We want a pocket camera quadcopter with ducted fans: a flat little slab that a teenager or a first-time pilot can fly in the living room or garden from a phone. It sells as a toy, so it has to be cheap. Plan on 50,000 a year. It must slip into a jacket pocket: no more than 150 x 125 mm and 25 mm thick, everything included, and under 125 g ready to fly. There's no payload. The fans must not be able to hit walls or furniture when it bumps into them.

I want five minutes of flying on a charge, and at least 1.4 times its own weight in lift so that it climbs and catches itself. Hands off, it should hold its place and height indoors, where there's no GPS. Video is 1080p. The user sets the view before take-off, from level to at least 25 degrees down, and it stays there in flight. Control and video go straight to the phone over 2.4 GHz WiFi, out to 30 m in the open, with no handset. People will carry a spare battery, so it has to change without tools, and it must charge from the USB lead we already sell for 7.4 V packs. It will fall off tables: 0.75 m on to a wooden floor should neither break it nor throw the battery out.

We have our own moulding shop and toolroom, with printing, assembly and packing lines. Around us are the usual toy trade suppliers: board houses, motor and battery makers, stampers, spring and wire shops, die-cutters, turned parts, rubber, screws and packaging. Use whichever of them make sense.

# The design

**What it must lift, and for how long**

1. **Load case.** I budget 114 g: shells 44, battery 36, motors 15, boards 7, fans 4, small parts 4, and the leads. Each of four fans then lifts 0.114 x 9.81 / 4 = 0.28 N in hover. The 1.4 target asks for 0.39 N each.

2. **Fan size.** The fans are 44.6 mm across, in 46 mm throats, on centres 77 mm apart across the body and 52 mm along it. Throats of 52 mm would still fit the limits, at about 144 x 122 mm. For equal lift they need 12% less power (46/52). But the plan area grows by a fifth, which adds about 9 g of shell, and 8% more weight costs 12% more power. The gain is gone, so the smaller slab wins.

3. **Motor.** Hover needs an estimated 3.15 mN m at 15,900 rpm, with the guards in the air's way. Brushed motors are cheapest, but I estimate that an 8.5 mm can lifts only half the weight, and a 10 mm can barely all of it while running hot. I take a stock 1103 brushless outrunner, 6000 rpm/V, which gives 1.59 mN m per ampere.
   - Hover takes 2.1 A. The motor is rated at 3.5 mN m.
   - At the driver's 3 A limit it gives 3 x 1.59 = 4.8 mN m, about 4.5 after losses. That turns the fan at 19,000 rpm for 0.40 N.
   - Lift is then 4 x 0.40 / 1.12 = 1.43 times the weight.
   - The fan sits directly on the 1.5 mm shaft, so there are no gears or extra bearings.

4. **Energy.** Hover draws 5.0 A at 7.4 V, or 37 W; I allow 41 W on average for manoeuvres. Five minutes then takes 3.4 Wh. Two 500 mAh cells in series hold 3.7 Wh. Full throttle on a tired pack draws about 12 A, against 12.5 A from the cells (25C) and 15 A through the contacts.

**Stacking the centre strip**

5. **Cells one over the other.** Side by side they would widen the body by 20 mm, to 152 mm, over the limit. Stacked, they make a cartridge 23 mm wide, between ducts that leave 29 mm at their throats.

6. **Heights above the keel.** The flight board lies at 4.5 to 5.3 mm. Its mated lead plugs are 1.55 mm high, in a gap of 1.6. The bay floor runs from 6.9 to 7.9, and the cartridge from 8.0 to the deck at 20. The cartridge's lid is the deck there, so no door is needed. A thumb lip adds 1.4 mm and the feet 1.0, for 22.4 mm in all. The cells have 0.8 mm to swell.

7. **Battery catch.** Lugs and a front tongue hold the cartridge under the deck. It slides back 5 mm, then lifts out through two notches. A sprung arm in the bay floor, 13 mm wide, 1 mm thick and 12.5 mm long to its crest, clicks up behind it.
   - Deflected by 1.1 mm it pushes back with 3EI x 1.1 / 12.5³ = 4.2 N (ABS, E = 2300 MPa).
   - Over its 55 degree flank that is 6 N to slide, or about 12 N with friction: right for a thumb.
   - A separate hook would hold harder, but adds a piece and a second action. The tail-first fall calls for one all the same: stopped within 2 mm, the battery pushes with 0.036 x 9.81 x 750 / 2 = 132 N. Before release it must get a catch that the cartridge can't push aside, proved in the 0.75 m fall. Still to be worked out are an upright face and a bearing for that load, and room for a finger to free it, since the bay leaves only 5 mm behind the battery. The model has the sprung arm alone.

**Carrying four motors in open air**

8. **Spokes and feet.** Each motor stands on a mount in the duct's outlet, held by three spokes that are 7.8 mm deep just outside the motor's bell, but only 3.2 mm under its edge. The motor cools in the fan's air. One spoke is 2.8 mm wide and carries the three leads in a groove, pinched by small ribs so that they stay out of the fan. The rim of each mount is a foot, so landings go straight into the spokes. The feet also keep the camera's lip 0.7 mm off the table when it looks fully down.

9. **Fans.** Polypropylene, eight blades 0.75 mm thick, two of each hand on the diagonals so that their torques cancel. The blades don't overlap in plan, so a plain two-plate tool makes them. The hub's bore is 0.05 mm under the shaft. Full torque asks 4.5 / 0.75 = 6 N of friction at the shaft.
   - In open ducts a finger, a knob or a corner would reach the blades. So three rings on six ribs lie over each fan, no higher than the thumb lip, and two rings join the spokes below it.
   - The gaps are under 5 mm wide above and 5.3 mm below. A square corner enters by half of that, 2.5 and 2.7 mm, but the blades lie 2.8 mm under the upper guard's face and 8 mm behind the lower one's. It comes nearest at the upper rim: the deck lies 1.4 mm under the guard's face there, so the corner enters 2.7 mm and stops only 0.1 mm short. Moulding tolerances can use that up, so before release the outer ring must move outward or the fan lower.
   - The guards weigh about 3.5 g and cover 13% of the mouth and 8% of the outlet. For equal lift I estimate 13% more power, and the weight asks 5% on top. Open ducts would lift 1.6 times the weight instead of 1.43; I pay that to keep fingers out, which is still to be proved.

**Seeing, holding still and talking to the phone**

10. **Camera tilt.** A servo adds weight, cost and wiring for an angle set before take-off. The housing turns on two 2 mm pins instead. Two rubber rings of 1.0 mm cord, squeezed into 0.8 mm, hold it. Stops lie within a degree of level and at 30 degrees down.

11. **Holding place.** A downward flow camera, a barometer set against open-celled foam and an inertial sensor do this without GPS.

12. **Radio.** An aerial on the centre board would lie under the cells' foil. A 54 mm sleeve aerial runs inside the right edge of the shell instead.

13. **Switching and faults.** A sunk belly button starts the supply. Each motor driver limits its current and stops a blocked fan. The pack has its own protection board and a fuse.

**How it is made**

- Nine moulded pieces: two shells, two hands of fan, battery tray and lid, camera housing and cover, and button. At 50,000 a year, tools pay. ABS suits the shells and their screws; walls are about 1 mm, with draft on most standing faces.
- The lower tool's cavity forms the belly, feet and screw wells, and its core the ducts, spokes and lower guards. The upper tool's core reaches up the ducts to the upper guards, whose ribs run down the duct's wall so that it draws clear. The upper shell's windows under the deck are reached from below, so they need no slides.
- Two FR4 boards are etched and reflowed. Foam and gap pads are die-cut.
- Bought: motors, cells, camera, flow and video modules, aerial, connectors, switch, rubber rings and screws.

**Order of assembly**

1. Set the motors in the lower shell, screw them from below and press their leads into the spokes.
2. Lay in the button, aerial, barometer foam, video module and flow camera.
3. Close the camera in its housing, add the rings and lay its pins in their saddles. Plug in both ribbons and the aerial lead while the video module is open from above.
4. Stick on the pads, screw down the flight board with four screws and press in the five lead plugs.
5. Press on the fans. Lower the upper shell with its guards over them and drive eight screws from below.
6. Solder the cells to the protection board on the bench, lower both into the tray, glue on the lid and slide the cartridge home.

For service, with the battery out, eight screws free the upper shell, which lifts off over the fans. The motors unplug. The glued battery is replaced whole.

**Check against the brief**

| Target | Verdict |
|---|---|
| 150 x 125 x 25 mm | Met: 132 x 111.1 x 22.4, camera fully down |
| Under 125 g | Not shown until weighed: 114 g budgeted leaves 11 g, and the new catch comes on top |
| Five minutes | To be tested: 3.4 of 3.7 Wh by calculation, which leaves hardly anything in hand; the cells' maker must say what they yield at 11C |
| Lift of 1.4 times weight | To be tested: 1.43 from motor data and an estimate of the fan and its guards |
| Holds place indoors | To be tested with its firmware |
| 1080p video | Met by the bought camera and video module |
| View to 25 degrees down | Met: from within a degree of level to 30 down |
| View stays set in flight | To be tested |
| WiFi to 30 m | To be tested; no handset needed, as the video module links straight to the phone |
| Battery without tools | Met: slide and lift |
| 7.4 V USB lead | To be tested: the voltage agrees, but its plug must suit the four-way socket, so the buyer must tell us its type and pin order |
| Fans clear of walls and furniture | Met from the sides and below: they lie wholly inside the ducts, 8 mm behind the lower guards. To be tested from above: at the rim a square corner stops only 0.1 mm short of the blades, and the bars can bend |
| Fall of 0.75 m, nothing breaks | Not shown: flat on its feet and stopped within 2 mm, each takes 0.114 x 9.81 x 750 / 2 / 4 = 105 N. Work out the stress where the spokes are 3.2 mm deep, then test |
| Fall of 0.75 m, battery stays | Missed, tail first: 6 N holds 36 g to only 17 g of deceleration |
| Cheap | Not costed; brushless motors and their drivers cost more than brushed. The parts must be priced against a target from the buyer |
| 50,000 a year | Not shown: the processes suit it, but moulding cycles and assembly time must be worked out |

Before release the guards must pass two trials. Lift and flying time must be measured with them in, since little of either is to spare. And a fingertip pressed hard on their thin bars must not bend them into the blades, nor may a square corner that bumps into the upper guard's outer gap reach the blades.

Weak spots still open: the thin blades can bend for good if pressed, so they need thicker roots or spare fans, at the buyer's choice. A pencil's point still passes the guards, and then only the driver's stop helps; if the toy safety rules forbid that, the gaps must be narrowed. The motor's bell stands 1.15 mm out beyond the hub, in the airflow; the lift trial must include that loss.

design.py (build123d, millimetres) builds the pieces and their assembly, and ends with product, the parts list, where each made piece names the folder of its shop programs. Its other words: bodies: what moves as one, the first standing still; joins: how the copies of a body hold; joints: a tree, each at 0 in the pose drawn; holds_by: the pair that keeps a setting, or hand, or load; lifts_off: kept on by its weight, or free to be pulled out; stops: copies that meet at the end of a range; followers: pushed along until they touch; cables: drawn only; order: each copy with the way it comes from, and how far; show: about six seconds of the product at work; limbs: a latch, tab or flap that bends as part of its piece; yearly: how many are made in a year; spec: the ratings, loads, sizes and flows of such a product; drives: what moves each axis; balances: it walks, flies, swims or balances. Part 1 of 2:

FILE: design.py
"""Ducted pocket camera quadcopter: two moulded shells, four fans on brushless motors, a hand-tilted
camera and a slide-in battery. The camera looks along -y, so the drone's own left is +x."""

import functools
from math import cos, radians, sin, tan

from build123d import *


def slope(degrees):
    return tan(radians(degrees))


# Body
width, length, height, corner = 132, 110, 20, 15
wall, rim_wall, draft, rib_draft = 1.0, 1.2, 1, 0.75
duct_draft, mount_draft = 1.25, 2
seam_z, reveal = 10.7, 0.2
lip_height, lip_wall, lip_play = 0.8, 0.55, 0.1
upper_lean, lower_lean = 1.5, 6
deck_inset, chamfer_angle = 2.8, 42
brow_flat, brow_run, brow_angle = 11, 20, 11  # the chamfer flattens over the camera
tile_pitch, tile, tile_depth = 4.8, 4.7, 0.15
deck_wall = wall + tile_depth
deck_under = height - deck_wall
keel_flat, keel_run, keel_step = 8, 16, 1.0
belly_edge_z, belly_radius, belly_round = 5.3, 480, 0.8
skid_x, skid_z, skid_half, skid_ramp = 61.5, 3.9, 15, 60
skid_rebate = (0.3, 27, 0.7)
foot_height = 1.0  # the motor mounts stand below the keel, from which the body's heights count

# Ducts and fans
fan_x, fan_y = 38.5, 26
throat_r, mouth_r, mouth_depth = 23, 24.5, 3.7
spokes, spoke_top, spoke_wall = 3, 7.8, 1.2
lead_spoke_angles = {-1: 210, 1: 120}  # the spoke that carries the leads, in the front and the rear left duct
lead_spoke_wall, lead_groove, lead_floor, lead_ramp = 2.8, 1.0, 3.1, (7.5, 12)
lead_d, pinch_d, pinch_gap, pinch_radii = 0.7, 1.2, 0.55, (14, 17, 20)
pinch_offset = (lead_groove - pinch_gap) / 2
fan_r, hub_r, hub_z, hub_height, hub_wall, hub_round = 22.3, 5.6, 11.3, 6.2, 0.8, 0.8
hub_roof, hub_ring, hub_pip = 1.0, (2.1, 1.5, 0.2), 1.5
hub_boss_d, shaft_grip = 3.4, 0.05
motor_d, motor_length = 13.5, 9.5  # the 1103 outrunner stands about 1 mm out under the hub, since no slimmer stock motor this short lifts the drone
base_d, base_height, bell_from, shaft_d, shaft_out = 10, 2, 2.5, 1.5, 5
motor_screws, motor_circle, motor_screw_length = 3, 6.6, 3  # the 1103 size's mounting face: 3 x M1.4 on a 6.6 circle
motor_z = hub_z - motor_length
mount_plate, mount_top, mount_play, mount_eye, bell_gap, lead_in = 1.2, 3.2, 0.1, 3, 0.8, 0.3
gusset_from, gusset_to, gusset_angle = 8.5, 19, 24
mount_d = base_d + mount_play + 2 * wall
# Guards over and under the fans; the upper ones stand as high as the battery's thumb lip
guard_depth, guard_cap, guard_ribs, guard_rib_wall, guard_foot = 1.6, 0.8, 6, 0.9, 24.9
mouth_rings, mouth_ring_wall = (10.6, 15.6, 20.6), 0.6
outlet_rings, outlet_ring_wall = [(11.6, 4.2), (17.4, 7.0)], 0.7  # radius, top
blades, blade_wall, blade_camber, blade_root_round = 8, 0.75, 0.09, 0.3
# Blade stations: distance from the axis, leading edge and trailing edge (sideways, above the hub's rim)
blade_rows = [
    (4.5, (0.0, 4.6), (-2.0, 0.6)),
    (9.0, (0.8, 4.5), (-3.6, 0.7)),
    (13.5, (2.3, 5.1), (-3.9, 0.9)),
    (18.0, (3.9, 6.1), (-3.0, 1.6)),
    (20.8, (4.7, 6.7), (-2.0, 2.4)),
    (22.5, (5.1, 7.1), (-0.6, 3.3)),
]
# Each fan: side (x), end (y), sense of rotation seen from above, angle at rest
fans = {
    "front left": (1, -1, -1, 6),
    "front right": (-1, -1, 1, 0),
    "rear right": (-1, 1, -1, 11),
    "rear left": (1, 1, 1, 3),
}

# Screws, thread-forming 1.4 mm
screw_d, screw_pilot, screw_clear, screw_head, screw_head_height = 1.4, 1.1, 1.6, 2.7, 1.16
shell_screw_length, board_screw_length = 5, 4
boss_d, well_d, well_top = 3.2, 3.4, 14.3
shell_screws = [(sx * x, sy * y) for x, y in ((57.2, 47), (14, 48.5)) for sx in (-1, 1) for sy in (-1, 1)]

# Battery bay and cartridge
bay_width, bay_front, recess_end, recess_angle, bay_corner = 23.5, -40.5, 43, 30, 1.5
bay_floor, pack_play, pack_lift = 7.9, 0.25, 0.1
pack_width, pack_front, pack_rear, pack_slide = bay_width - 2 * pack_play, bay_front + pack_play, 35, 5
pack_length, pack_y = pack_rear - pack_front, (pack_rear + pack_front) / 2
tray_z = bay_floor + pack_lift
notch_x, notch_y, notch_length = 13.5, 13.7, 5
tray_top, tray_floor = height - rim_wall, 0.9
lug_x, lug_length, lug_play, lug_top = 13.2, 3.8, 0.3, deck_under - pack_lift
tongue_width, tongue_out = 8, 2.2
spigot_depth, spigot_end, glue_gap = 0.5, pack_rear - 3, 0.05
thumb_from, thumb_rise, thumb_flat, thumb_run = 28, 1.4, 4.5, 10
nail_depth, nail_height = 0.8, 1.2
grip_ribs = [(14.3, 10), (16.0, 9.4), (17.7, 8.8), (19.4, 8.2)]  # y, length
lock_frames, lock_rib = [(24.6, 4.8, 3.0), (27.0, 3.2, 2.8)], 0.5  # a small framed pad behind the ribs: y, width, length
grip_rib_width, grip_rib_height = 0.8, 0.3
detent_arm, detent_width, detent_slot = 12.5, 13, 1.2
detent_rise, detent_crest, detent_ramp = 1.2, 0.6, 55
detent_base = 2 * detent_rise / slope(detent_ramp) + detent_crest
detent_y = pack_rear - (tray_top - tray_z) * slope(draft) + detent_base / 2 - 0.05
detent_root, detent_tip = detent_y - detent_crest / 2 - detent_arm, detent_y + detent_base / 2 + 0.2
cell_size, cell_y, tape = (20, 60, 4.5), 3.6, 0.05  # 0.8 stays free under the lid, for the cells to swell by 9 per cent
floor_z = tray_z + tray_floor
cell_z = [floor_z + tape + k * (cell_size[2] + tape) for k in range(2)]
pack_board_size, pack_board_y, pack_board_z = (20, 11.4, 1.0), -33.3, floor_z + 1
pack_board_top, pack_board_corner, pack_board_play = pack_board_z + pack_board_size[2], 1, 0.05
tab_x, tab_pad_y = 5, 4  # a cell's two tabs lie either side of its middle; the upper cell is turned over, so unlike poles lie one above the other
plus_x, plus_hole, plus_d = -8.5, 1.3, 1.5  # a 22 AWG silicone lead takes the upper cell's plus across to the fuse

# Battery connector, 2.5 mm pitch
pole_pitch, pin_d, pin_hole, pin_length = 2.5, 1.1, 1.3, 1.8
blade_size, blade_tip, contact_grip = (0.5, 4.6, 3), 0.2, 0.02
socket_size, socket_mouth, funnel_depth = (10, 4, 5), 1.7, 0.7
plug_width, plug_depth, plug_ear = 10, 3, (1.5, 2.1)
pole_x = [(k - 1.5) * pole_pitch for k in range(4)]  # plus, middle tap, thermistor, minus
socket_y = pack_board_y - pack_board_size[1] / 2 + socket_size[1] / 2
contact_z = pack_board_top + socket_size[2] / 2
plug_y, plug_top = bay_front - 0.1 - plug_depth / 2, contact_z + 2.5

# Flight board, parts facing the belly and lead sockets facing up
board_size, board_z, board_corner = (24, 88, 0.8), 4.5, 1.5
board_top = board_z + board_size[2]
board_screws = [(sx * 8.8, sy * 41.3) for sx in (-1, 1) for sy in (-1, 1)]
board_peg_d, board_play = 2, 0.15
lead_pitch, lead_socket_length, lead_socket_height, mated_height = 1.2, 4.5, 1.4, 1.55  # Molex Pico-EZmate
motor_socket_x, motor_socket_y, video_socket_at = 5.8, {-1: -30.7, 1: 20.7}, (8.5, -10.5)
video_size, video_y, video_z, video_vents = (18, 22, 0.8), -17, 1.5, (-22, -19, -16, -13)
video_chip, video_connector, video_pad, aerial_at = 0.9, 1.0, (12, 12, 1.5), (-7, 7)
video_top = video_z + video_size[2]
flow_y, baro_x, lamp_places, lamp_hole = 0.5, -7.2, [(-9, 32), (9, 32)], 1.6
button_y, button_d, button_flange, button_sunk, button_gap, button_play = 40, 7, 9, 0.4, 0.2, 0.15
switch_size, plunger_d, plunger_out, switch_travel = (4.2, 2.8, 1.4), 1.8, 0.5, 0.25  # C&K KMR2, 1.9 high
button_travel = button_gap + switch_travel
antenna_at, antenna_saddle_y = (-63.3, -10, 9.2), (-6, 9)
sleeve_d, sleeve_length, radiator_d, radiator_length = 2, 24, 0.7, 30  # a quarter wave at 2.44 GHz, in its insulation
foam, foam_gap, small_pad, baro_pad = 0.7, 0.5, 6, (5, 5, 3.5)

# Camera, about its pivot
pivot_y, pivot_z, camera_tilt, camera_range = -51.3, 6.1, 13, 30
camera_width, camera_top, camera_bottom, camera_face = 9, 4.5, -5.2, -3
camera_lip, bezel_d, bezel_depth, barrel_d, lens_r = 0.9, 7.8, 0.25, 5, 2
camera_back, pivot_d, pivot_play, pivot_end = 3.6, 2, 0.1, 6.9
camera_gap, notch_end, notch_top = 0.2, -48.3, 11.2
module_size, module_length, barrel_length, module_play = 6.5, 3, 0.9, 0.2
module_y = camera_face + bezel_depth + 0.95
ribbon_width, cover_wall = 4.4, 1.2
ring_cord, ring_room, cheek_wall, cheek_end = 1.0, 0.8, 1.2, -48
cheek_x = camera_width / 2 + ring_room

ON_FLOOR = (Align.CENTER, Align.CENTER, Align.MIN)
fan_axes = [(sx * fan_x, sy * fan_y) for sx, sy, _, _ in fans.values()]


def both_sides(x, *rest):
    return [(x, *rest), (-x, *rest)]


# ---------------------------------------------------------------- Skin

def plan(inset, z):
    """The body's outline, drawn in by inset."""
    with BuildSketch(Plane.XY.offset(z)) as outline:
        RectangleRounded(width - 2 * inset, length - 2 * inset, corner - inset)
    return outline.sketch


def chamfer_line(inset, z, rise=0.0):
    """The outline as a line whose middle stretch at the front stands higher by rise."""
    a, b, bend = width / 2 - inset, length / 2 - inset, (brow_flat + brow_run) / 2
    with BuildLine() as line:
        FilletPolyline((brow_run, -b, z), (a, -b, z), (a, b, z), (-a, b, z), (-a, -b, z), (-brow_run, -b, z), radius=corner - inset)
        Bezier((-brow_run, -b, z), (-bend, -b, z), (-bend, -b, z + rise), (-brow_flat, -b, z + rise))
        Line((-brow_flat, -b, z + rise), (brow_flat, -b, z + rise))
        Bezier((brow_flat, -b, z + rise), (bend, -b, z + rise), (bend, -b, z), (brow_run, -b, z))
    return line.wire()


@functools.cache
def upper_skin(side=0.0, top=0.0):
    """The upper body as one solid, less side at the walls and top at the deck."""
    edge, past = deck_inset + top * slope(chamfer_angle / 2), 1
    drop, brow_drop = ((edge + past) * slope(angle) for angle in (chamfer_angle, brow_angle))
    lines = [chamfer_line(-past, seam_z - past), chamfer_line(-past, height - top - drop, drop - brow_drop), chamfer_line(edge, height - top)]
    with BuildPart() as skin:
        extrude(plan(side, seam_z), amount=height - seam_z + past, taper=upper_lean)
        add(Solid.make_loft(lines, ruled=True), mode=Mode.INTERSECT)
    return skin.part


@functools.cache
def lower_skin(side=0.0, floor=0.0):
    """The lower body with its keel and landing ridges, less side at the walls and floor at the belly."""
    top, half, bend = seam_z - reveal, width / 2, (keel_flat + keel_run) / 2
    with BuildPart() as skin:
        extrude(plan(side, top), amount=-seam_z, taper=lower_lean)
        walls = skin.part
        with BuildSketch(Plane.XZ):
            with BuildLine():
                Line((0, floor), (keel_flat, floor))
                Bezier((keel_flat, floor), (bend, floor), (bend, floor + 0.85 * keel_step), (keel_run, floor + keel_step))
                RadiusArc((keel_run, floor + keel_step), (half, floor + belly_edge_z), -belly_radius)
                Polyline((half, floor + belly_edge_z), (half + 1, floor + belly_edge_z), (half + 1, height), (0, height), (0, floor))
            make_face()
            mirror(about=Plane.YZ)
        extrude(amount=length, both=True, mode=Mode.INTERSECT)
        if not side:
            sides = [f for f in skin.faces() if -0.2 < f.normal_at().Z < 0]
            belly = [e for f in skin.faces() if f.normal_at().Z < -0.8 for e in f.edges()]
            fillet([e for f in sides for e in f.edges() if e in belly], belly_round)
        with BuildPart(mode=Mode.PRIVATE) as ridges:
            with BuildSketch(Plane.XY.offset(skid_z + floor)):
                with Locations(both_sides(half, 0)):
                    Rectangle(2 * (half - skid_x - floor), 2 * skid_half - floor)
            with BuildSketch(Plane.XY.offset(skid_z + floor + 2.2)):
                with Locations(both_sides(half, 0)):
                    Rectangle(2 * (half - skid_x - floor + 0.4), 2 * (skid_half + 2.2 * slope(skid_ramp)) - floor)
            feet = ridges.pending_faces
            for sign in (-1, 1):
                add(Solid.make_loft([f.outer_wire() for f in feet if f.center().X * sign > 0], ruled=True))
            add(walls, mode=Mode.INTERSECT)
        add(ridges.part)
    return skin.part


def chequer(area):
    """The sunk squares of the chequer that lie within an area."""
    columns, rows = int(width / 2 / tile_pitch), int(length / 2 / tile_pitch)
    with BuildSketch() as squares:
        with Locations([(i * tile_pitch, (j + 0.5) * tile_pitch) for i in range(-columns, columns + 1) for j in range(-rows, rows) if (i + j) % 2]):
            Rectangle(tile, tile)
        add(area, mode=Mode.INTERSECT)
    return [Pos(0, 0, height - tile_depth) * f for f in squares.faces() if f.area > 1]


def block(size, at, z0, z1, taper=rib_draft, round_to=0):
    """A rib or pocket that has its size at z0 and narrows toward z1."""
    with BuildPart() as piece:
        with BuildSketch(Plane.XY.offset(z0)):
            with Locations(at):
                RectangleRounded(*size, round_to) if round_to else Rectangle(*size)
        extrude(amount=z1 - z0, taper=taper)
    return piece.part


def peg(d, z0, z1, taper=rib_draft):
    """A boss or cored hole that has its diameter at z0 and narrows toward z1."""
    with BuildPart() as piece:
        with BuildSketch(Plane.XZ):
            Polygon((0, z0), (d / 2, z0), (d / 2 - abs(z1 - z0) * slope(taper), z1), (0, z1), align=None)
        revolve(axis=Axis.Z)
    return piece.part


def pilot_hole(z0, z1):
    """A screw's cored hole with a lead-in at z0."""
    way, r = (1 if z1 > z0 else -1), screw_pilot / 2
    with BuildPart() as hole:
        with BuildSketch(Plane.XZ):
            Polygon((0, z0), (r + 0.2, z0), (r, z0 + way * 0.3), (r - 0.03, z1), (0, z1), align=None)
        revolve(axis=Axis.Z)
    return hole.part


# ---------------------------------------------------------------- Upper shell

def bay_block(grow):
    """The battery bay with its finger recess, grown by a wall."""
    stop = pack_rear + pack_slide + grow
    knee = height - (recess_end - pack_rear - pack_slide) / slope(recess_angle) - grow * slope(recess_angle / 2)
    top, floor = height - grow / 2, bay_floor - grow
    with BuildPart() as bay:
        add(block((bay_width + 2 * grow, recess_end - bay_front + 2 * grow), (0, (recess_end + bay_front) / 2), top, floor, draft, bay_corner + grow))
        with BuildSketch(Plane.YZ):
            Polygon((-length, 0), (stop - knee * slope(draft), 0), (stop, knee), (stop + 8 * slope(recess_angle), knee + 8), (-length, knee + 8), align=None)
        extrude(amount=bay_width, both=True, mode=Mode.INTERSECT)
    return bay.part


def duct_mouth(grow):
    """The air in the upper duct with its flared mouth, grown by a wall."""
    r, neck = throat_r + (height - mouth_depth - seam_z) * slope(rib_draft), height - mouth_depth
    flare = ((mouth_r - r) ** 2 + mouth_depth ** 2) / (2 * (mouth_r - r))
    with BuildPart() as duct:
        with BuildSketch(Plane.XZ):
            Polygon((0, seam_z), (throat_r + grow, seam_z), (r + grow, neck), (r + flare, neck), (r + flare, height + 0.2), (0, height + 0.2), align=None)
            with Locations((r + flare, neck)):
                Circle(flare - grow, mode=Mode.SUBTRACT)
            Rectangle(2 * (mouth_r + 1.5), 3 * height, mode=Mode.INTERSECT)
        revolve(axis=Axis.Z)
    return duct.part


def mouth_guard():
    """The guard over a fan: a cap above the hub and three rings, on ribs that run down the duct's wall so that the core draws clear."""
    top, foot, half = height + thumb_rise, seam_z + 0.5, mouth_ring_wall / 2
    under = top - guard_depth
    with BuildPart() as guard:
        for k in range(guard_ribs // 2):
            with Locations(Rot(0, 0, 30 + 360 * k / guard_ribs)):
                add(block((2 * guard_foot + 2, guard_rib_wall), (0, 0), seam_z, top + 1))
        with BuildSketch(Plane.XZ):
            Polygon((0, under), (throat_r - 0.1, under), (throat_r - 0.05, foot), (throat_r + wall / 2, foot), (throat_r + wall / 2, height - mouth_depth + 0.5),
                    (guard_foot, height), (guard_foot, top), (0, top), align=None)
        revolve(axis=Axis.Z, mode=Mode.INTERSECT)
        with BuildSketch(Plane.XZ):
            Polygon((0, under), (hub_r, under), (hub_r - 0.05, under + guard_cap), (0, under + guard_cap), align=None)
            for r in mouth_rings:
                Polygon((r - half, under), (r + half, under), (r + half - 0.05, top), (r - half + 0.05, top), align=None)
        revolve(axis=Axis.Z)
    return guard.part


def bay_windows():
    """Openings from below for the plug and the tongue, the lugs and the detent's arm."""
    with BuildPart() as windows:
        add(block((plug_width + 0.45, 7.2), (0, bay_front + 1.6), bay_floor - 2, deck_under))
        for at in both_sides(notch_x - 1.2, notch_y - pack_slide / 2):
            add(block((2.9, notch_length + pack_slide + 0.6), at, bay_floor - 2, deck_under))
        with BuildSketch(Plane.XY.offset(bay_floor - wall - 0.5)):
            with Locations((0, detent_root)):
                Rectangle(detent_width + 2 * detent_slot, detent_tip - detent_root + detent_slot, align=(Align.CENTER, Align.MIN))
                Rectangle(detent_width, detent_tip - detent_root, align=(Align.CENTER, Align.MIN), mode=Mode.SUBTRACT)
        extrude(amount=wall + 1)
    return windows.part


def lug_notches():
    with BuildPart() as notches:
        for at in both_sides(notch_x - 1.2, notch_y):
            add(block((2.4, notch_length), at, height + 0.5, deck_under - 0.5, 0))
    return notches.part


def cheek(z0, z1, y0):
    """One half of the left camera bearing: a wall from z0 to z1, with an upright face for the friction ring."""
    way, lean = (1 if z1 > z0 else -1), abs(z1 - z0) * slope(rib_draft)
    with BuildPart() as half:
        with BuildSketch(Plane.XZ.offset(-y0)):
            Polygon((cheek_x, z0), (cheek_x, z0 + way * 2.2), (cheek_x - lean + 0.02, z1), (cheek_x + cheek_wall + lean, z1), (cheek_x + cheek_wall, z0), align=None)
        extrude(amount=y0 - cheek_end)
        add(block((width, cheek_end - y0 - 2 * lean), (0, (cheek_end + y0) / 2), z0, z1, -rib_draft), mode=Mode.INTERSECT)
        with Locations(Location((cheek_x, pivot_y, pivot_z), (0, 90, 0))):
            Cylinder(pivot_d / 2 + pivot_play, 4 * cheek_wall, mode=Mode.SUBTRACT)
    return half.part


def camera_stop():
    """Where the camera's roof meets its stop when it looks fully down: y, z."""
    y, a = camera_back - wall, radians(camera_range)
    z = camera_top - y * slope(draft)
    return pivot_y + y * cos(a) - z * sin(a), pivot_z + y * sin(a) + z * cos(a)


def make_upper_shell():
    with BuildPart() as shell:
        add(upper_skin())
        add(upper_skin(rim_wall, deck_wall), mode=Mode.SUBTRACT)
        # Rebate for the lower shell's lip
        extrude(plan(rim_wall - lip_wall - lip_play, seam_z), amount=lip_height, taper=upper_lean, mode=Mode.SUBTRACT)
        with BuildPart(mode=Mode.PRIVATE) as inside:
            with Locations(fan_axes):
                add(duct_mouth(wall))
            add(bay_block(wall))
            # Screw bosses, camera bearings, camera stop and the plug's backing rib
            with Locations(shell_screws):
                add(peg(boss_d, well_top, height, -rib_draft))
            keeper = cheek(pivot_z, height, -length / 2 + 1.7)
            add([keeper, keeper.mirror(Plane.YZ)])
            stop_y, stop_z = camera_stop()
            add(block((2 * cheek_x + cheek_wall, wall), (0, stop_y - wall / 2), stop_z, height, -rib_draft))
            add(block((plug_width, wall), (0, plug_y - plug_depth / 2 - wall / 2 - 0.1), contact_z - 1, height, -rib_draft))
            add(upper_skin(rim_wall / 2, deck_wall / 2).fuse(block((width, length), (0, 0), seam_z, 0, 0)), mode=Mode.INTERSECT)
        add(inside.part)
        with Locations(fan_axes):
            add(duct_mouth(0), mode=Mode.SUBTRACT)
        add(bay_block(0), mode=Mode.SUBTRACT)
        add(bay_windows(), mode=Mode.SUBTRACT)
        add(lug_notches(), mode=Mode.SUBTRACT)
        add(block((camera_width + 2 * camera_gap + 0.2, 2 * rim_wall), (0, -length / 2), seam_z, notch_top), mode=Mode.SUBTRACT)
        # The detent clicks up behind the battery; slid back over it, the battery is lifted until its lugs stand in the notches
        with BuildSketch(Plane.YZ):
            with Locations((detent_y, bay_floor)):
                Trapezoid(detent_base, detent_rise, detent_ramp, align=(Align.CENTER, Align.MIN))
        extrude(amount=detent_width / 2 - 0.5, both=True)
        with Locations(shell_screws):
            add(pilot_hole(well_top, deck_under), mode=Mode.SUBTRACT)
        with BuildSketch(mode=Mode.PRIVATE) as deck:
            add(plan(deck_inset - 0.2, 0))
        extrude(chequer(deck.sketch), amount=1, dir=(0, 0, 1), mode=Mode.SUBTRACT)
        with Locations(fan_axes):
            add(mouth_guard())
    return shell.part


# ---------------------------------------------------------------- Lower shell

def lead_spoke(side, end):
    """The direction of the spoke that carries a motor's leads."""
    return lead_spoke_angles[end] if side > 0 else 180 - lead_spoke_angles[end]


def gusset(lift=0.0):
    """The cone under a duct along which the spokes deepen toward the motor's mount"""
    top = lift + (gusset_to - gusset_from) * slope(gusset_angle)
    with BuildPart() as cone:
        with BuildSketch(Plane.XZ):
            Polygon((0, lift), (gusset_from, lift), (gusset_to, top), (gusset_to, spoke_top + 1), (0, spoke_top + 1), align=None)
        revolve(axis=Axis.Z)
    return cone.part


def airway(side, end):
    """The air in one lower duct, round the guard's rings, the motor's mount and its three spokes, which stand clear of the motor's bell."""
    clear = motor_d / 2 + bell_gap
    with BuildPart() as air:
        add(peg(2 * throat_r, seam_z, -1, duct_draft))
        add(peg(mount_d, mount_top, -1, -mount_draft), mode=Mode.SUBTRACT)
        for k in range(spokes):
            with Locations(Rot(0, 0, lead_spoke(side, end) + 360 * k / spokes)):
                add(block((throat_r, spoke_wall if k else lead_spoke_wall), (throat_r / 2 + 2, 0), spoke_top, -1, -draft), mode=Mode.SUBTRACT)
        with BuildSketch(Plane.XZ):
            for r, top in outlet_rings:
                half, lean = outlet_ring_wall / 2, (top + 2) * slope(rib_draft)
                Polygon((r - half, -2), (r + half, -2), (r + half - lean, top), (r - half + lean, top), align=None)
        revolve(axis=Axis.Z, mode=Mode.SUBTRACT)
        with BuildSketch(Plane.XZ):
            Polygon((0, mount_top), (clear - 0.4, mount_top), (clear, mount_top + 0.6), (clear + 1, spoke_top + 1), (0, spoke_top + 1), align=None)
        revolve(axis=Axis.Z)
    return air.part


def motor_holes():
    """The places of a motor's screws, with its leads along x."""
    return PolarLocations(motor_circle / 2, motor_screws, start_angle=180 / motor_screws)


def motor_seat():
    """The pilot bore for the motor's base, its screw holes, and along x the groove for its leads, with three ribs that pinch them"""
    r = (base_d + mount_play) / 2
    with BuildPart() as seat:
        add(block((throat_r, lead_groove), (throat_r / 2 + 2, 0), motor_z, seam_z + 1, -rib_draft))
        with BuildSketch(Plane.XZ):
            Polygon((lead_ramp[0], motor_z), (2 * throat_r, motor_z), (2 * throat_r, lead_floor), (lead_ramp[1], lead_floor), align=None)
        extrude(amount=lead_groove, both=True, mode=Mode.SUBTRACT)
        with Locations([(x, (-1) ** k * ((pinch_gap + pinch_d) / 2 - pinch_offset)) for k, x in enumerate(pinch_radii)]):
            add(peg(pinch_d, lead_floor, spoke_top), mode=Mode.SUBTRACT)
        with BuildSketch(Plane.XZ):
            Polygon((0, -1), (mount_eye / 2, -1), (mount_eye / 2, motor_z), (r, motor_z), (r + 0.02, mount_top - lead_in), (r + lead_in, mount_top), (0, mount_top), align=None)
        revolve(axis=Axis.Z)
        with motor_holes():
            Cylinder(screw_clear / 2, 2 * motor_z, align=ON_FLOOR)
    return seat.part


def motor_foot():
    """The rim under a motor's mount, on which the drone stands"""
    with BuildPart() as foot:
        add(peg(mount_d, 0, -foot_height, mount_draft))
        fillet(foot.edges().sort_by(Axis.Z)[0], lead_in)
    return foot.part


def foot_hollow():
    """The room within a foot for the heads of the motor's screws."""
    return peg(base_d, motor_z - mount_plate, -2 * foot_height, -mount_draft)


def video_cradle():
    """Four corner brackets that carry the video module clear of the vents"""
    across, along, top = video_size[0] + 2 * board_play, video_size[1] + 2 * board_play, video_top
    with BuildPart() as cradle:
        add(block((across + 2 * wall, along + 2 * wall), (0, video_y), top, 0, -draft))
        add(block((across, along), (0, video_y), video_z, top, -draft), mode=Mode.SUBTRACT)
        add(block((across + 2 * lead_in, along + 2 * lead_in), (0, video_y), top, top - 2 * lead_in, 30), mode=Mode.SUBTRACT)
        add(block((across - 4, 2 * along), (0, video_y), 0, top, -draft), mode=Mode.SUBTRACT)
        add(block((2 * across, along - 4), (0, video_y), 0, top, -draft), mode=Mode.SUBTRACT)
    return cradle.part


def screw_wells():
    """The wells in the belly, down which the shell screws go."""
    with BuildPart() as wells:
        with Locations(shell_screws):
            add(peg(well_d, well_top - wall, -1, -rib_draft))
            add(peg(screw_clear, well_top + 1, well_top - 2, 0))
    return wells.part


def camera_notch():
    return block((camera_width + 2 * camera_gap, 2 * (length / 2 + notch_end + 1)), (0, -length / 2 - 1), -1, seam_z + 2, -rib_draft)


def make_lower_shell():
    top = seam_z - reveal
    with BuildPart() as shell:
        add(lower_skin())
        add(lower_skin(rim_wall, wall), mode=Mode.SUBTRACT)
        # Lip that locates the upper shell
        with BuildSketch(Plane.XY.offset(top)):
            add(plan(rim_wall - lip_wall, 0))
            add(plan(rim_wall, 0), mode=Mode.SUBTRACT)
        extrude(amount=reveal + lip_height)
        with BuildPart(mode=Mode.PRIVATE) as inside:
            with Locations(fan_axes):
                add(peg(2 * (throat_r + wall), seam_z, 0, -duct_draft))
            # Screw wells, board posts and corner pegs, button guide, frames for the flow camera and the barometer's foam,
            # the video module's cradle, antenna saddles and camera bearings
            with Locations(shell_screws):
                add(peg(well_d + 2 * wall, well_top, 0, -rib_draft))
            with Locations(board_screws):
                add(peg(boss_d, board_z, 0, -rib_draft))
            reach = (board_corner + board_play + board_peg_d / 2) * cos(radians(45)) - board_corner
            with GridLocations(board_size[0] + 2 * reach, board_size[1] + 2 * reach, 2, 2):
                add([peg(board_peg_d, board_top, 0, -rib_draft), peg(board_peg_d, board_top, board_top + 0.8, 25)])
            with Locations((0, button_y)):
                add(peg(button_flange + 2 * button_play + 2 * wall, 2.4, 0, -draft))
                add(peg(button_flange + 2 * button_play, 0, 2.4, -draft), mode=Mode.SUBTRACT)
            frame = module_size + module_play
            add(block((frame + 2 * rim_wall, frame + 2 * rim_wall), (0, flow_y), 3, 0, -draft))
            add(block((baro_pad[0] + module_play + 2 * rim_wall, baro_pad[1] + module_play + 2 * rim_wall), (baro_x, flow_y), 3, 0, -draft))
            add(block((baro_pad[0] + module_play, baro_pad[1] + module_play), (baro_x, flow_y), 0, 3, -mount_draft), mode=Mode.SUBTRACT)
            add(block((frame, frame), (0, flow_y), 0, 3, -draft), mode=Mode.SUBTRACT)
            add(block((frame + 2 * lead_in, frame + 2 * lead_in), (0, flow_y), 3, 3 - 2 * lead_in, 30), mode=Mode.SUBTRACT)
            add(block((ribbon_width, 3), (0, flow_y - frame / 2), 0, 3, -draft), mode=Mode.SUBTRACT)
            add(video_cradle())
            for y in antenna_saddle_y:
                add(block((sleeve_d + 2 * rim_wall, rim_wall), (antenna_at[0], y), antenna_at[2], 0, -draft))
            with Locations(antenna_at):
                Cylinder(sleeve_d / 2 + 0.03, sleeve_length, rotation=(-90, 0, 0), align=ON_FLOOR, mode=Mode.SUBTRACT)
            saddle = cheek(pivot_z, 0, -length / 2)
            add([saddle, saddle.mirror(Plane.YZ)])
            add(lower_skin(rim_wall / 2, wall / 2).fuse(block((width, length), (0, 0), top, height, 0)), mode=Mode.INTERSECT)
        add(inside.part)
        for side, end, _, _ in fans.values():
            with Locations((side * fan_x, end * fan_y)):
                add(gusset())
                add(airway(side, end), mode=Mode.SUBTRACT)
                add(motor_foot())
                add(foot_hollow(), mode=Mode.SUBTRACT)
                add(motor_seat(), rotation=(0, 0, lead_spoke(side, end)), mode=Mode.SUBTRACT)
        add(screw_wells(), mode=Mode.SUBTRACT)
        add(camera_notch(), mode=Mode.SUBTRACT)
        with Locations(board_screws):
            add(pilot_hole(board_z, wall + 0.1), mode=Mode.SUBTRACT)
        # Rebate along each landing ridge
        face_x = width / 2 - (top - skid_z) * slope(lower_lean)
        with Locations(both_sides(face_x, 0, skid_z)):
            Box(*(2 * skid_rebate[0], skid_rebate[1], 2 * skid_rebate[2]), mode=Mode.SUBTRACT)
        # Openings for the button, the flow camera, the status lights and the video module's air
        with BuildSketch(Plane.XY.offset(-1)):
            with Locations((0, button_y)):
                Circle(button_d / 2 + button_play)
            with Locations((0, flow_y)):
                Circle((barrel_d + module_play) / 2)
            with Locations(lamp_places):
                Circle(lamp_hole / 2)
            with Locations([(0, y) for y in video_vents]):
                SlotOverall(12, 1.2)
        extrude(amount=wall + 1.5, mode=Mode.SUBTRACT)
    return shell.part


# ---------------------------------------------------------------- Fans and motors

def blade_line(nose, tail):
    """The camber line of a blade station: leading edge, crown, trailing edge."""
    (y0, z0), (y1, z1) = nose, tail
    return nose, ((y0 + y1) / 2 - blade_camber * (z0 - z1), (z0 + z1) / 2 + blade_camber * (y0 - y1)), tail


def make_fan_anticlockwise():
    with BuildPart() as blade:
        for x, nose, tail in blade_rows:
            with BuildSketch(Plane.YZ.offset(x)):
                with BuildLine(mode=Mode.PRIVATE) as camber:
                    ThreePointArc(*blade_line(nose, tail))
                SlotArc(camber.edge(), blade_wall)
        loft()
        add(peg(2 * fan_r, 0, 2 * hub_height, rib_draft), mode=Mode.INTERSECT)
    with BuildPart() as fan:
        add(peg(2 * hub_r, 0, hub_height))
        fillet(fan.edges().sort_by(Axis.Z)[-1], hub_round)
        with PolarLocations(0, blades):
            add(blade.part)
        fillet(fan.edges(Select.NEW).filter_by(GeomType.BSPLINE), blade_root_round)
        with BuildSketch(Plane.XY.offset(hub_height)):
            Circle(hub_ring[0])
            Circle(hub_ring[1], mode=Mode.SUBTRACT)
            Circle(hub_pip / 2)
        extrude(amount=hub_ring[2])
        # The hollow hub is pressed on the shaft until it stands on the motor's bell
        with BuildPart(mode=Mode.SUBTRACT) as cup:
            add(peg(2 * (hub_r - hub_wall), 0, hub_height - hub_roof))
            fillet(cup.edges().sort_by(Axis.Z)[-1], lead_in)
        bore, roof = (shaft_d - shaft_grip) / 2, hub_height - hub_roof
        add(peg(hub_boss_d, 0, roof, -draft))
        with BuildSketch(Plane.XZ):
            Polygon((0, 0), (bore + lead_in, 0), (bore, lead_in), (bore, roof), (0, roof), align=None)
        revolve(axis=Axis.Z, mode=Mode.SUBTRACT)
    return fan.part


def make_fan_clockwise():
    with BuildPart() as fan:
        add(make_fan_anticlockwise())
        mirror(about=Plane.XZ, mode=Mode.REPLACE)
    return fan.part


def make_motor_stator():
    """Base, bearing tube and wound stator of the outrunner; its leads leave through a sleeve along x."""
    r, bore = base_d / 2, shaft_d / 2 + 0.02
    with BuildPart() as stator:
        with BuildSketch(Plane.XZ):
            Polygon((1.7, 0), (r - lead_in, 0), (r, lead_in), (r, base_height), (1.8, base_height), (1.8, 2.8), (5.5, 2.8), (5.5, 7.4), (1.8, 7.4), (1.8, 8.2),
                    (bore, 8.2), (bore, 0.6), (1.7, 0.6), align=None)
        revolve(axis=Axis.Z)
        with Locations((r, 0, 0.05)):
            Box(2, lead_d + 0.1, 3 * lead_d, align=ON_FLOOR)
        with motor_holes():
            Cylinder(screw_d / 2, base_height, align=ON_FLOOR, mode=Mode.SUBTRACT)
    return stator.part


def make_motor_rotor():
    """The vented bell with its magnets, and the shaft with its retaining ring."""
    r, bell, top = shaft_d / 2, motor_d / 2, motor_length + shaft_out
    with BuildPart() as rotor:
        with BuildSketch(Plane.XZ):
            Polygon((0, 0.1), (1.4, 0.1), (1.4, 0.55), (r, 0.55), (r, 8.25), (1.8, 8.25), (1.8, 8.7), (4.8, 8.7), (5.65, 7.8), (5.65, bell_from), (bell, bell_from), (bell, 7.8),
                    (5.2, motor_length), (r, motor_length), (r, top - 0.2), (r - 0.2, top), (0, top), align=None)
        revolve(axis=Axis.Z)
        with Locations((0, 0, 7.9)):
            with PolarLocations(5.5, 6):
                Box(3, 3, 2, align=ON_FLOOR, mode=Mode.SUBTRACT)
    return rotor.part


# ---------------------------------------------------------------- Battery cartridge

def tray_block(inset, floor):
    return block((pack_width - 2 * inset, pack_length - 2 * inset), (0, pack_y), tray_top, tray_z + floor, draft, max(bay_corner - pack_play - inset, 0.4))


def step_joint(gap):
    """The inner half of the tray's rim along the sides and the front, less a gap for glue"""
    inset = wall / 2 + gap
    with BuildPart() as step:
        add(block((pack_width - 2 * inset, spigot_end - gap - pack_front - inset), (0, (spigot_end - gap + pack_front + inset) / 2), tray_top, tray_top - spigot_depth + gap, draft, 0.5))
    return step.part


def socket_window():
    """The plug's blades enter through a window that is open to the tray's floor."""
    return block((2 * pole_x[-1] + 1.4, 2.8), (0, pack_front + 0.2), tray_z - 1, contact_z + 2)


def make_battery_tray():
    with BuildPart() as tray:
        add(tray_block(0, 0))
        # Side lugs and front tongue, which slide under the deck
        with BuildPart() as lugs:
            with BuildSketch(Plane.XY.offset(lug_top)):
                with Locations((0, notch_y + (notch_length - lug_length) / 2 - lug_play - pack_slide)):
                    RectangleRounded(2 * lug_x, lug_length, 0.5)
                with Locations((0, pack_front)):
                    RectangleRounded(tongue_width, 2 * tongue_out, 1)
            extrude(amount=-1.4)
            chamfer(lugs.edges().group_by(Axis.Z)[0] + lugs.edges().group_by(Axis.Z)[-1], lead_in)
        add(tray_block(wall, tray_floor), mode=Mode.SUBTRACT)
        fillet(tray.faces().filter_by(Plane.XY).filter_by(lambda f: abs(f.center().Z - floor_z) < 0.01).edges(), lead_in)
        add(step_joint(0), mode=Mode.SUBTRACT)
        # Ledges under the protection board, the fence between it and the cells, and four ribs that centre it
        for at in both_sides(pack_board_size[0] / 2 - 3.4, pack_board_y):
            add(block((0.9, pack_board_size[1] + 1), at, pack_board_z, floor_z - 0.5, -draft))
        add(block((pack_width - 1.5, 0.9), (0, pack_board_y + pack_board_size[1] / 2 + 0.55), pack_board_top - 0.2, floor_z - 0.5, -draft))
        rib = pack_board_size[0] / 2 + pack_board_play
        with BuildPart(mode=Mode.PRIVATE) as guides:
            for y in (-3.5, 3.5):
                with BuildSketch(Plane.XZ.offset(-pack_board_y - y)):
                    Polygon((rib - 0.02, floor_z - 0.5), (rib + 0.7, floor_z - 0.5), (rib + 0.7, pack_board_top + 2), (rib + 0.02, pack_board_top + 0.3), align=None)
                    mirror(about=Plane.YZ)
                extrude(amount=wall / 2, both=True)
        add(guides.part)
        add(socket_window(), mode=Mode.SUBTRACT)
    return tray.part


def thumb_lip(drop):
    """The swelling at the lid's rear edge, lowered by drop."""
    base, bend = height - drop - 0.3, (thumb_flat + thumb_run) / 2
    top = height - drop + thumb_rise
    with BuildPart() as lip:
        for y, share in ((thumb_from, 0.05), ((thumb_from + pack_rear) / 2, 0.42), (pack_rear, 1)):
            z = base + share * (top - base)
            with BuildSketch(Plane.XZ.offset(-y)):
                with BuildLine():
                    Bezier((thumb_run, base), (bend, base), (bend, z), (thumb_flat, z))
                    Line((thumb_flat, z), (-thumb_flat, z))
                    Bezier((-thumb_flat, z), (-bend, z), (-bend, base), (-thumb_run, base))
                    Polyline((-thumb_run, base), (-thumb_run, base - 0.4), (thumb_run, base - 0.4), (thumb_run, base))
                make_face()
        loft()
    return lip.part


def thumb_hollow():
    """Cores the thumb lip from below"""
    end = pack_rear - nail_depth - wall
    with BuildPart() as hollow:
        with BuildSketch(Plane.YZ):
            Polygon((thumb_from, tray_top), (end, tray_top), (end - lead_in, tray_top + thumb_rise / 2), align=None)
        extrude(amount=thumb_flat + wall, both=True)
    return hollow.part


def nail_groove():
    """Under the thumb lip, for lifting the battery"""
    return block((2 * thumb_flat, 2 * nail_depth), (0, pack_rear), tray_top, tray_top + nail_height, draft)


def make_battery_lid():
    with BuildPart() as lid:
        with BuildSketch(Plane.XY.offset(tray_top)):
            with Locations((0, pack_y)):
                RectangleRounded(pack_width, pack_length, bay_corner - pack_play)
        extrude(amount=height - tray_top)
        fillet(lid.edges().group_by(Axis.Z)[-1], 0.3)
        add(thumb_lip(0))
        with BuildSketch(mode=Mode.PRIVATE) as field:
            with Locations((0, pack_y)):
                Rectangle(pack_width + 1, pack_length + 1)
        with BuildPart(mode=Mode.SUBTRACT):
            extrude(chequer(field.sketch), amount=2 * thumb_rise, dir=(0, 0, 1))
            add(thumb_lip(tile_depth), mode=Mode.SUBTRACT)
        for y, across in grip_ribs:
            add(block((across, grip_rib_width), (0, y), height - tile_depth, height + grip_rib_height, 15, 0.3))
        with BuildSketch(Plane.XY.offset(height - tile_depth)):
            for inset, mode in ((0, Mode.ADD), (2 * lock_rib, Mode.SUBTRACT)):
                for y, across, along in lock_frames:
                    with Locations((0, y)):
                        RectangleRounded(across - inset, along - inset, 0.5 - inset / 3, mode=mode)
        extrude(amount=tile_depth + grip_rib_height - 0.1)
        # The spigot lies within the tray's wall, clear of the cells; a rib holds the socket down
        with BuildPart():
            add(step_joint(glue_gap))
            add(tray_block(wall, tray_floor), mode=Mode.SUBTRACT)
        add(block((socket_size[0] - 1, rim_wall), (0, socket_y + 1.3), pack_board_top + socket_size[2], tray_top, -rib_draft))
        add([thumb_hollow(), nail_groove()], mode=Mode.SUBTRACT)
    return lid.part


def make_cell():
    with BuildPart() as cell:
        Box(*cell_size, align=ON_FLOOR)
        fillet(cell.edges().filter_by(Axis.Y), 1.2)
    return cell.part


def make_pack_board():
    with BuildPart() as board:
        with BuildSketch():
            RectangleRounded(*pack_board_size[:2], pack_board_corner)
            with Locations([(x, socket_y - pack_board_y) for x in pole_x]):
                Circle(pin_hole / 2, mode=Mode.SUBTRACT)
            with Locations((plus_x, tab_pad_y)):
                Circle(plus_hole / 2, mode=Mode.SUBTRACT)
        extrude(amount=pack_board_size[2])
    return board.part


def make_battery_socket():
    """Each slot opens in a funnel, which draws the battery on to the blades. The drone uses the outer ways; the charger all four."""
    slot, mouth, face = (blade_size[0] - contact_grip) / 2, socket_mouth / 2, -socket_size[1] / 2
    with BuildPart() as socket:
        Box(*socket_size, align=ON_FLOOR)
        with BuildSketch(Plane.XY.offset(socket_size[2] / 2)):
            with Locations([(x, face) for x in pole_x]):
                Polygon((-mouth, 0), (mouth, 0), (slot, funnel_depth), (slot, socket_size[1] - 0.6), (-slot, socket_size[1] - 0.6), (-slot, funnel_depth), align=None)
        extrude(amount=blade_size[2] / 2 + 0.3, both=True, mode=Mode.SUBTRACT)
        with GridLocations(pole_pitch, 0, len(pole_x), 1):
            Cylinder(pin_d / 2, pin_length, align=(Align.CENTER, Align.CENTER, Align.MAX))
    return socket.part


def make_battery_plug():
    """It stands in the window of the bay's front wall; its ears bear on that wall as the battery is drawn off."""
    half, reach = blade_size[0] / 2, blade_size[1]
    with BuildPart() as plug:
        with BuildSketch():
            Rectangle(plug_width, plug_depth)
            with Locations((0, (plug_ear[1] - plug_depth) / 2)):
                Rectangle(plug_width + 2 * plug_ear[0], plug_ear[1])
        extrude(amount=plug_top - board_top)
        chamfer(plug.edges().group_by(Axis.Z)[-1], lead_in)
        with BuildSketch(Plane.XY.offset(contact_z - board_top)):
            with Locations(both_sides(pole_x[-1], plug_depth / 2)):
                Polygon((-half, 0), (half, 0), (half, reach - 0.5), (blade_tip / 2, reach), (-blade_tip / 2, reach), (-half, reach - 0.5), align=None)
        extrude(amount=blade_size[2] / 2, both=True)
        chamfer(plug.edges().filter_by(Axis.X).group_by(Axis.Y)[-1], 0.4)
        with Locations(both_sides(pole_x[-1], 0)):
            Cylinder(pin_d / 2, pin_length, align=(Align.CENTER, Align.CENTER, Align.MAX))
    return plug.part


# ---------------------------------------------------------------- Cameras

def camera_block(y0, y1):
    """The camera's outside between two planes, with draft away from the pivot's plane."""
    lean = 2 * abs(y0) * slope(draft)
    with BuildPart() as body:
        with BuildSketch(Plane.XZ.offset(-y0)):
            with Locations((0, (camera_top + camera_bottom) / 2)):
                RectangleRounded(camera_width - lean, camera_top - camera_bottom - lean, 0.4 - lean / 2)
        extrude(amount=y0 - y1, taper=draft)
    return body.part


def camera_room(inset, y0, y1):
    side = module_size + 2 * module_play - 2 * inset
    with BuildPart() as room:
        with BuildSketch(Plane.XZ.offset(-y0)):
            with Locations((0, -0.3)):
                Rectangle(side, side + 0.6)
        extrude(amount=y0 - y1, taper=rib_draft)
    return room.part


def make_camera_housing():
    with BuildPart() as housing:
        add([camera_block(0, camera_face - camera_lip), camera_block(0, camera_back)])
        # The face stands back from the fingernail lip by which it is tilted
        with Locations((0, camera_face, camera_bottom + wall)):
            Box(2 * camera_width, 2, 2 * camera_width, align=(Align.CENTER, Align.MAX, Align.MIN), mode=Mode.SUBTRACT)
        with BuildSketch(Plane.XZ.offset(-camera_face)):
            Circle(bezel_d / 2)
        extrude(amount=-bezel_depth, mode=Mode.SUBTRACT)
        # Pivot pins
        Cylinder(pivot_d / 2, 2 * pivot_end, rotation=(0, 90, 0))
        chamfer([housing.faces().sort_by(Axis.X)[k].edge() for k in (0, -1)], 0.2)
        add(camera_room(0, camera_back, module_y), mode=Mode.SUBTRACT)
        Cylinder((barrel_d + module_play) / 2, 2 * camera_back + 1, rotation=(90, 0, 0), mode=Mode.SUBTRACT)
    return housing.part


def make_camera_cover():
    # Closes the housing from behind and presses the module's pad
    with BuildPart() as cover:
        add(camera_block(camera_back, camera_back + cover_wall))
        add(camera_room(0.05, camera_back, module_y + module_length + foam_gap))
        add(camera_room(0.05 + rim_wall, module_y + module_length + foam_gap, camera_back), mode=Mode.SUBTRACT)
        with Locations((0, camera_back, camera_bottom)):
            Box(ribbon_width, 2 * camera_back, 5.4, mode=Mode.SUBTRACT)
    return cover.part


def make_camera_module():
    """Sensor and lens holder; it looks along -z."""
    with BuildPart() as module:
        Box(module_size, module_size, module_length, align=ON_FLOOR)
        with BuildSketch(Plane.XZ):
            Polygon((lens_r, 0), (barrel_d / 2, 0), (barrel_d / 2, -barrel_length), (barrel_d / 2 - 0.2, -barrel_length), (lens_r, -0.4), align=None)
        revolve(axis=Axis.Z)
    return module.part


def make_camera_lens():
    with BuildPart() as lens:
        with BuildSketch(Plane.XZ):
            with BuildLine():
                Polyline((0, -0.8), (0, 0), (lens_r, 0), (lens_r, -0.3))
                TangentArc((0, -0.8), (lens_r, -0.3), tangent=(1, 0))
            make_face()
        revolve(axis=Axis.Z)
    return lens.part


def make_friction_ring():
    with BuildPart() as ring:
        Torus((pivot_d + ring_cord) / 2, ring_cord / 2)
    return ring.part


# ---------------------------------------------------------------- Electrics and small parts

def make_flight_board():
    # Drawn parts side up; it is fitted turned over about y
    with BuildPart() as board:
        with BuildSketch():
            RectangleRounded(*board_size[:2], board_corner)
            with Locations(board_screws):
                Circle(screw_clear / 2, mode=Mode.SUBTRACT)
            with Locations(both_sides(pole_x[-1], plug_y)):
                Circle(pin_hole / 2, mode=Mode.SUBTRACT)
        extrude(amount=board_size[2])
    return board.part


def plug_outline(ways, grip=0.0):
    """A lead's plug seen from above: its wires leave toward -y, and the slot of its key lies off centre."""
    across, along = ways * lead_pitch + 0.8 + 2 * grip, lead_socket_length - 1.2
    with BuildSketch() as outline:
        Rectangle(across, along)
        with Locations((0, -along / 2)):
            Rectangle(across - 1.2, lead_socket_length - along)
        with Locations((lead_pitch / 2, along / 2)):
            Rectangle(0.5, 1.2, mode=Mode.SUBTRACT)
    return outline.sketch


def lead_socket(ways):
    with BuildPart() as socket:
        Box(ways * lead_pitch + 1.8, lead_socket_length, lead_socket_height, align=ON_FLOOR)
        extrude(Pos(0, 0, lead_in) * plug_outline(ways), amount=lead_socket_height, dir=(0, 0, 1), mode=Mode.SUBTRACT)
    return socket.part


def lead_plug(ways):
    with BuildPart() as plug:
        extrude(Pos(0, 0, lead_in) * plug_outline(ways, contact_grip), amount=mated_height - lead_in, dir=(0, 0, 1))
        chamfer(plug.edges().group_by(Axis.Z)[0], 0.15)
    return plug.part


def make_motor_socket():
    return lead_socket(3)


def make_motor_plug():
    return lead_plug(3)


def make_video_socket():
    return lead_socket(4)


def make_video_plug():
    return lead_plug(4)


def make_video_module():
    """Board, video chip, radio and memory, the two ribbon sockets and the aerial's socket."""
    with BuildPart() as module:
        Box(*video_size, align=ON_FLOOR)
        with Locations((0, 0, video_size[2])):
            for at, size in (((-2, -2), (7, 7)), ((-2, 4.5), (4, 4)), ((4.5, -2), (4, 5))):
                with Locations(at):
                    Box(*size, video_chip, align=ON_FLOOR)
            with GridLocations(0, video_size[1] - 3, 1, 2):
                Box(8, 3, video_connector, align=ON_FLOOR)
            with Locations(aerial_at):
                Cylinder(1, video_connector, align=ON_FLOOR)
    return module.part


def make_antenna():
    """Sleeve dipole along y; its lead enters the sleeve's open end, at the origin."""
    with BuildPart() as antenna:
        Cylinder(sleeve_d / 2, sleeve_length, rotation=(-90, 0, 0), align=ON_FLOOR)
        Cylinder(radiator_d / 2, sleeve_length + radiator_length, rotation=(-90, 0, 0), align=ON_FLOOR)
    return antenna.part


def make_switch_body():
    with BuildPart() as body:
        Box(*switch_size, align=ON_FLOOR)
        with Locations((0, 0, switch_size[2] - 0.6 - switch_travel)):
            Cylinder(plunger_d / 2 + 0.05, 1, align=ON_FLOOR, mode=Mode.SUBTRACT)
    return body.part


def make_switch_plunger():
    with BuildPart() as plunger:
        with Locations((0, 0, switch_size[2] - 0.6)):
            Cylinder(plunger_d / 2, 0.6 + plunger_out, align=ON_FLOOR)
    return plunger.part


def make_power_button():
    top = board_z - switch_size[2] - plunger_out - button_gap
    with BuildPart() as button:
        with BuildSketch(Plane.XZ):
            Polygon((0, button_sunk), (button_d / 2 - 0.3, button_sunk), (button_d / 2 - 0.02, button_sunk + 0.3), (button_d / 2, wall), (button_flange / 2, wall),
                    (button_flange / 2 - 0.02, 2 * wall), (1, 2 * wall), (0.9, top), (0, top), align=None)
        revolve(axis=Axis.Z)
    return button.part


def foam_pad(across, along, thick):
    with BuildPart() as pad:
        with BuildSketch():
            RectangleRounded(across, along, 1)
        extrude(amount=thick)
    return pad.part


def make_camera_pad():
    return foam_pad(small_pad, small_pad, foam)


def make_video_pad():
    return foam_pad(*video_pad)


def make_barometer_foam():
    return foam_pad(*baro_pad)


def tapping_screw(shank):
    with BuildPart() as screw:
        with BuildSketch(Plane.XZ):
            Polygon((0, -shank), (0.15, -shank), (screw_d / 2, 0.8 * screw_d - shank), (screw_d / 2, 0), (screw_head / 2, 0), (screw_head / 2, 0.65),
                    (0.95, screw_head_height), (0, screw_head_height), align=None)
        revolve(axis=Axis.Z)
        with Locations((0, 0, screw_head_height)):
            Box(1.4, 0.3, 1.2, mode=Mode.SUBTRACT)
            Box(0.3, 1.4, 1.2, mode=Mode.SUBTRACT)
    return screw.part


def make_shell_screw():
    return tapping_screw(shell_screw_length)


def make_board_screw():
    return tapping_screw(board_screw_length)


def make_motor_screw():
    with BuildPart() as screw:
        Cylinder(screw_d / 2, motor_screw_length, align=(Align.CENTER, Align.CENTER, Align.MAX))
        Cylinder(1.25, 0.8, align=ON_FLOOR)
        chamfer([screw.faces().sort_by(Axis.Z)[k].edge() for k in (0, -1)], 0.2)
        with Locations((0, 0, 0.8)):
            Box(1.4, 0.3, 1, mode=Mode.SUBTRACT)
            Box(0.3, 1.4, 1, mode=Mode.SUBTRACT)
    return screw.part


# ---------------------------------------------------------------- Places

TURNED_OVER = Rot(0, 180, 0)
body_place = Pos(0, 0, foot_height)
camera_pivot = Pos(0, pivot_y, pivot_z) * Rot(camera_tilt, 0, 0)
camera_place = body_place * camera_pivot
module_place = camera_place * Pos(0, module_y, 0) * Rot(-90, 0, 0)
flow_place = body_place * Pos(0, flow_y, wall)
switch_place = body_place * Pos(0, button_y, board_z) * TURNED_OVER
motor_places = [body_place * Pos(side * fan_x, end * fan_y, motor_z) * Rot(0, 0, lead_spoke(side, end)) for side, end, _, _ in fans.values()]
motor_screw_places = [hole * Pos(0, 0, -mount_plate) * TURNED_OVER for hole in motor_holes().local_locations]
motor_socket_places = [body_place * Pos(side * motor_socket_x, motor_socket_y[end], board_top) * Rot(0, 0, 90 + 90 * end) for side, end, _, _ in fans.values()]
video_socket_place = body_place * Pos(*video_socket_at, board_top) * Rot(0, 0, 90)

def fan_places(sense):
    return [body_place * Pos(sx * fan_x, sy * fan_y, hub_z) * Rot(0, 0, rest) for sx, sy, way, rest in fans.values() if way == sense]


def standing(x, y, z):
    """A point of the body as it stands on its feet."""
    return [x, y, z + foot_height]


if __name__ == "__main__":
    stator, rotor, cell, ring = make_motor_stator(), make_motor_rotor(), make_cell(), make_friction_ring()
    clockwise, anticlockwise = make_fan_clockwise(), make_fan_anticlockwise()
    module, lens, pad = make_camera_module(), make_camera_lens(), make_camera_pad()
    shell_screw, board_screw, motor_screw = make_shell_screw(), make_board_screw(), make_motor_screw()
    motor_socket, motor_plug = make_motor_socket(), make_motor_plug()
    assembly = Compound(children=[
        body_place * make_lower_shell(),  # Lower shell-1
        body_place * make_upper_shell(),  # Upper shell-1
        *[body_place * Pos(x, y, well_top - wall) * TURNED_OVER * shell_screw for x, y in shell_screws],  # Shell screw
        *[place * stator for place in motor_places],  # Motor stator
        *[place * rotor for place in motor_places],  # Motor rotor
        *[place * hole * motor_screw for place in motor_places for hole in motor_screw_places],  # Motor screw
        *[place * clockwise for place in fan_places(-1)],  # Clockwise fan
        *[place * anticlockwise for place in fan_places(1)],  # Anticlockwise fan
        body_place * Pos(0, 0, board_top) * TURNED_OVER * make_flight_board(),  # Flight board-1
        *[body_place * Pos(x, y, board_top) * board_screw for x, y in board_screws],  # Board screw
        *[place * motor_socket for place in motor_socket_places],  # Motor socket
        *[place * motor_plug for place in motor_socket_places],  # Motor plug
        video_socket_place * make_video_socket(),  # Video socket-1
        video_socket_place * make_video_plug(),  # Video plug-1
        body_place * Pos(0, plug_y, board_top) * make_battery_plug(),  # Battery plug-1
        switch_place * make_switch_body(),  # Power switch-1
        switch_place * make_switch_plunger(),  # Switch plunger-1
        body_place * Pos(0, button_y, 0) * make_power_button(),  # Power button-1
        body_place * Pos(baro_x, flow_y, wall) * make_barometer_foam(),  # Barometer foam-1
        body_place * Pos(0, video_y, video_z) * make_video_module(),  # Video module-1
        body_place * Pos(0, video_y, video_top + video_chip) * make_video_pad(),  # Video pad-1
        body_place * Pos(*antenna_at) * make_antenna(),  # Antenna-1
        flow_place * module,  # Flow camera-1
        flow_place * lens,  # Flow lens-1
        flow_place * Pos(0, 0, module_length) * pad,  # Camera pad-1
        camera_place * make_camera_housing(),  # Camera housing-1
        camera_place * make_camera_cover(),  # Camera cover-1
        module_place * module,  # Front camera-1
        module_place * lens,  # Front lens-1
        module_place * Pos(0, 0, module_length) * pad,  # Camera pad-2
        *[body_place * Pos(x, y, z) * Rot(0, 90, 0) * ring for x, y, z in both_sides(cheek_x - ring_room / 2, pivot_y, pivot_z)],  # Friction ring
        body_place * make_battery_tray(),  # Battery tray-1
        body_place * make_battery_lid(),  # Battery lid-1
        *[body_place * Pos(0, cell_y, z) * cell for z in cell_z],  # Cell
        body_place * Pos(0, pack_board_y, pack_board_z) * make_pack_board(),  # Protection board-1
        body_place * Pos(0, socket_y, pack_board_top) * make_battery_socket(),  # Battery socket-1
    ])


# ---------------------------------------------------------------- Cables

def cable(d, finish, *stations):
    return {"d": d, "finish": finish, "through": [[body, standing(*at), list(way)] for body, at, way in stations]}


def motor_leads(side, end):
    """Three leads, one over the other in the spoke's groove, then side by side over the flight board to their plug."""
    a = radians(lead_spoke(side, end))
    way, leads = (cos(a), sin(a), 0), []
    pinches = [(r, -(-1) ** k * pinch_offset, lead_floor) for k, r in enumerate(pinch_radii)]
    groove = [(base_d / 2 + 1, 0, motor_z), (lead_ramp[0] - 0.7, 0, motor_z), (lead_ramp[1], 0, lead_floor), *pinches, (throat_r + wall, 0, lead_floor)]
    for k, colour in enumerate(("red", "yellow", "blue")):
        up, row = (k + 0.5) * lead_d + 0.05, 1 - k
        spoke = [("body", (side * fan_x + r * way[0] - aside * way[1], end * fan_y + r * way[1] + aside * way[0], floor + up), way) for r, aside, floor in groove]
        if end > 0:
            # The rear leads go round the back of their duct
            loop = [("body", (side * 22.5, 48.8, lead_floor + up), (-side, -0.2, 0)), ("body", (side * 17.5, 43.5, lead_floor + up + 0.3), (-side * 0.6, -0.8, 0.1)),
                    ("body", (side * (12.5 - 0.7 * row), 35 + 0.5 * row, plug_z), (-side * 0.5, -0.85, 0))]
        else:
            loop = [("body", (side * 12, -38.6 - 0.8 * row, plug_z), (-side, 0.1, 0))]
        plug = ("body", (side * (motor_socket_x - row * lead_pitch), motor_socket_y[end] + end * lead_socket_length / 2, plug_z), (0, -end, 0))
        leads.append(cable(lead_d, f"{colour} plastic", *spoke, *loop, plug))
    return leads


def video_wire(k, colour):
    """From the video module's edge, in a slack loop round the flight board's edge, to its plug."""
    y, low, out = video_socket_at[1] + (k - 1.5) * lead_pitch, video_top + signal_d / 2, board_size[0] / 2 + 3
    return cable(signal_d, f"{colour} plastic", ("body", (video_size[0] / 2 - 0.5, y, low), (1, 0, 0)), ("body", (out, y, low), (1, 0, 0)),
                 ("body", (out + (plug_z - low) / 2, y, (plug_z + low) / 2), (0, 0, 1)), ("body", (out, y, plug_z), (-1, 0, 0)),
                 ("body", (video_socket_at[0] + lead_socket_length / 2, y, plug_z), (-1, 0, 0)))


def cell_tab(x, cell):
    """A cell's flat tab, 3 wide, on its way to its pad on the protection board."""
    z, front = cell_z[cell] + cell_size[2] / 2, cell_y - cell_size[1] / 2
    fold = [("battery", (x, front - 1, z - 1), (0, 0, -1)), ("battery", (x, front - 1, pack_board_top + 1.5), (0, 0, -1))] if cell else []
    return cable(tab_thickness, "nickel", ("battery", (x, front, z), (0, -1, 0)), *fold, ("battery", (x, pack_board_y + tab_pad_y, pack_board_top + tab_thickness / 2), (0, -1, 0)))
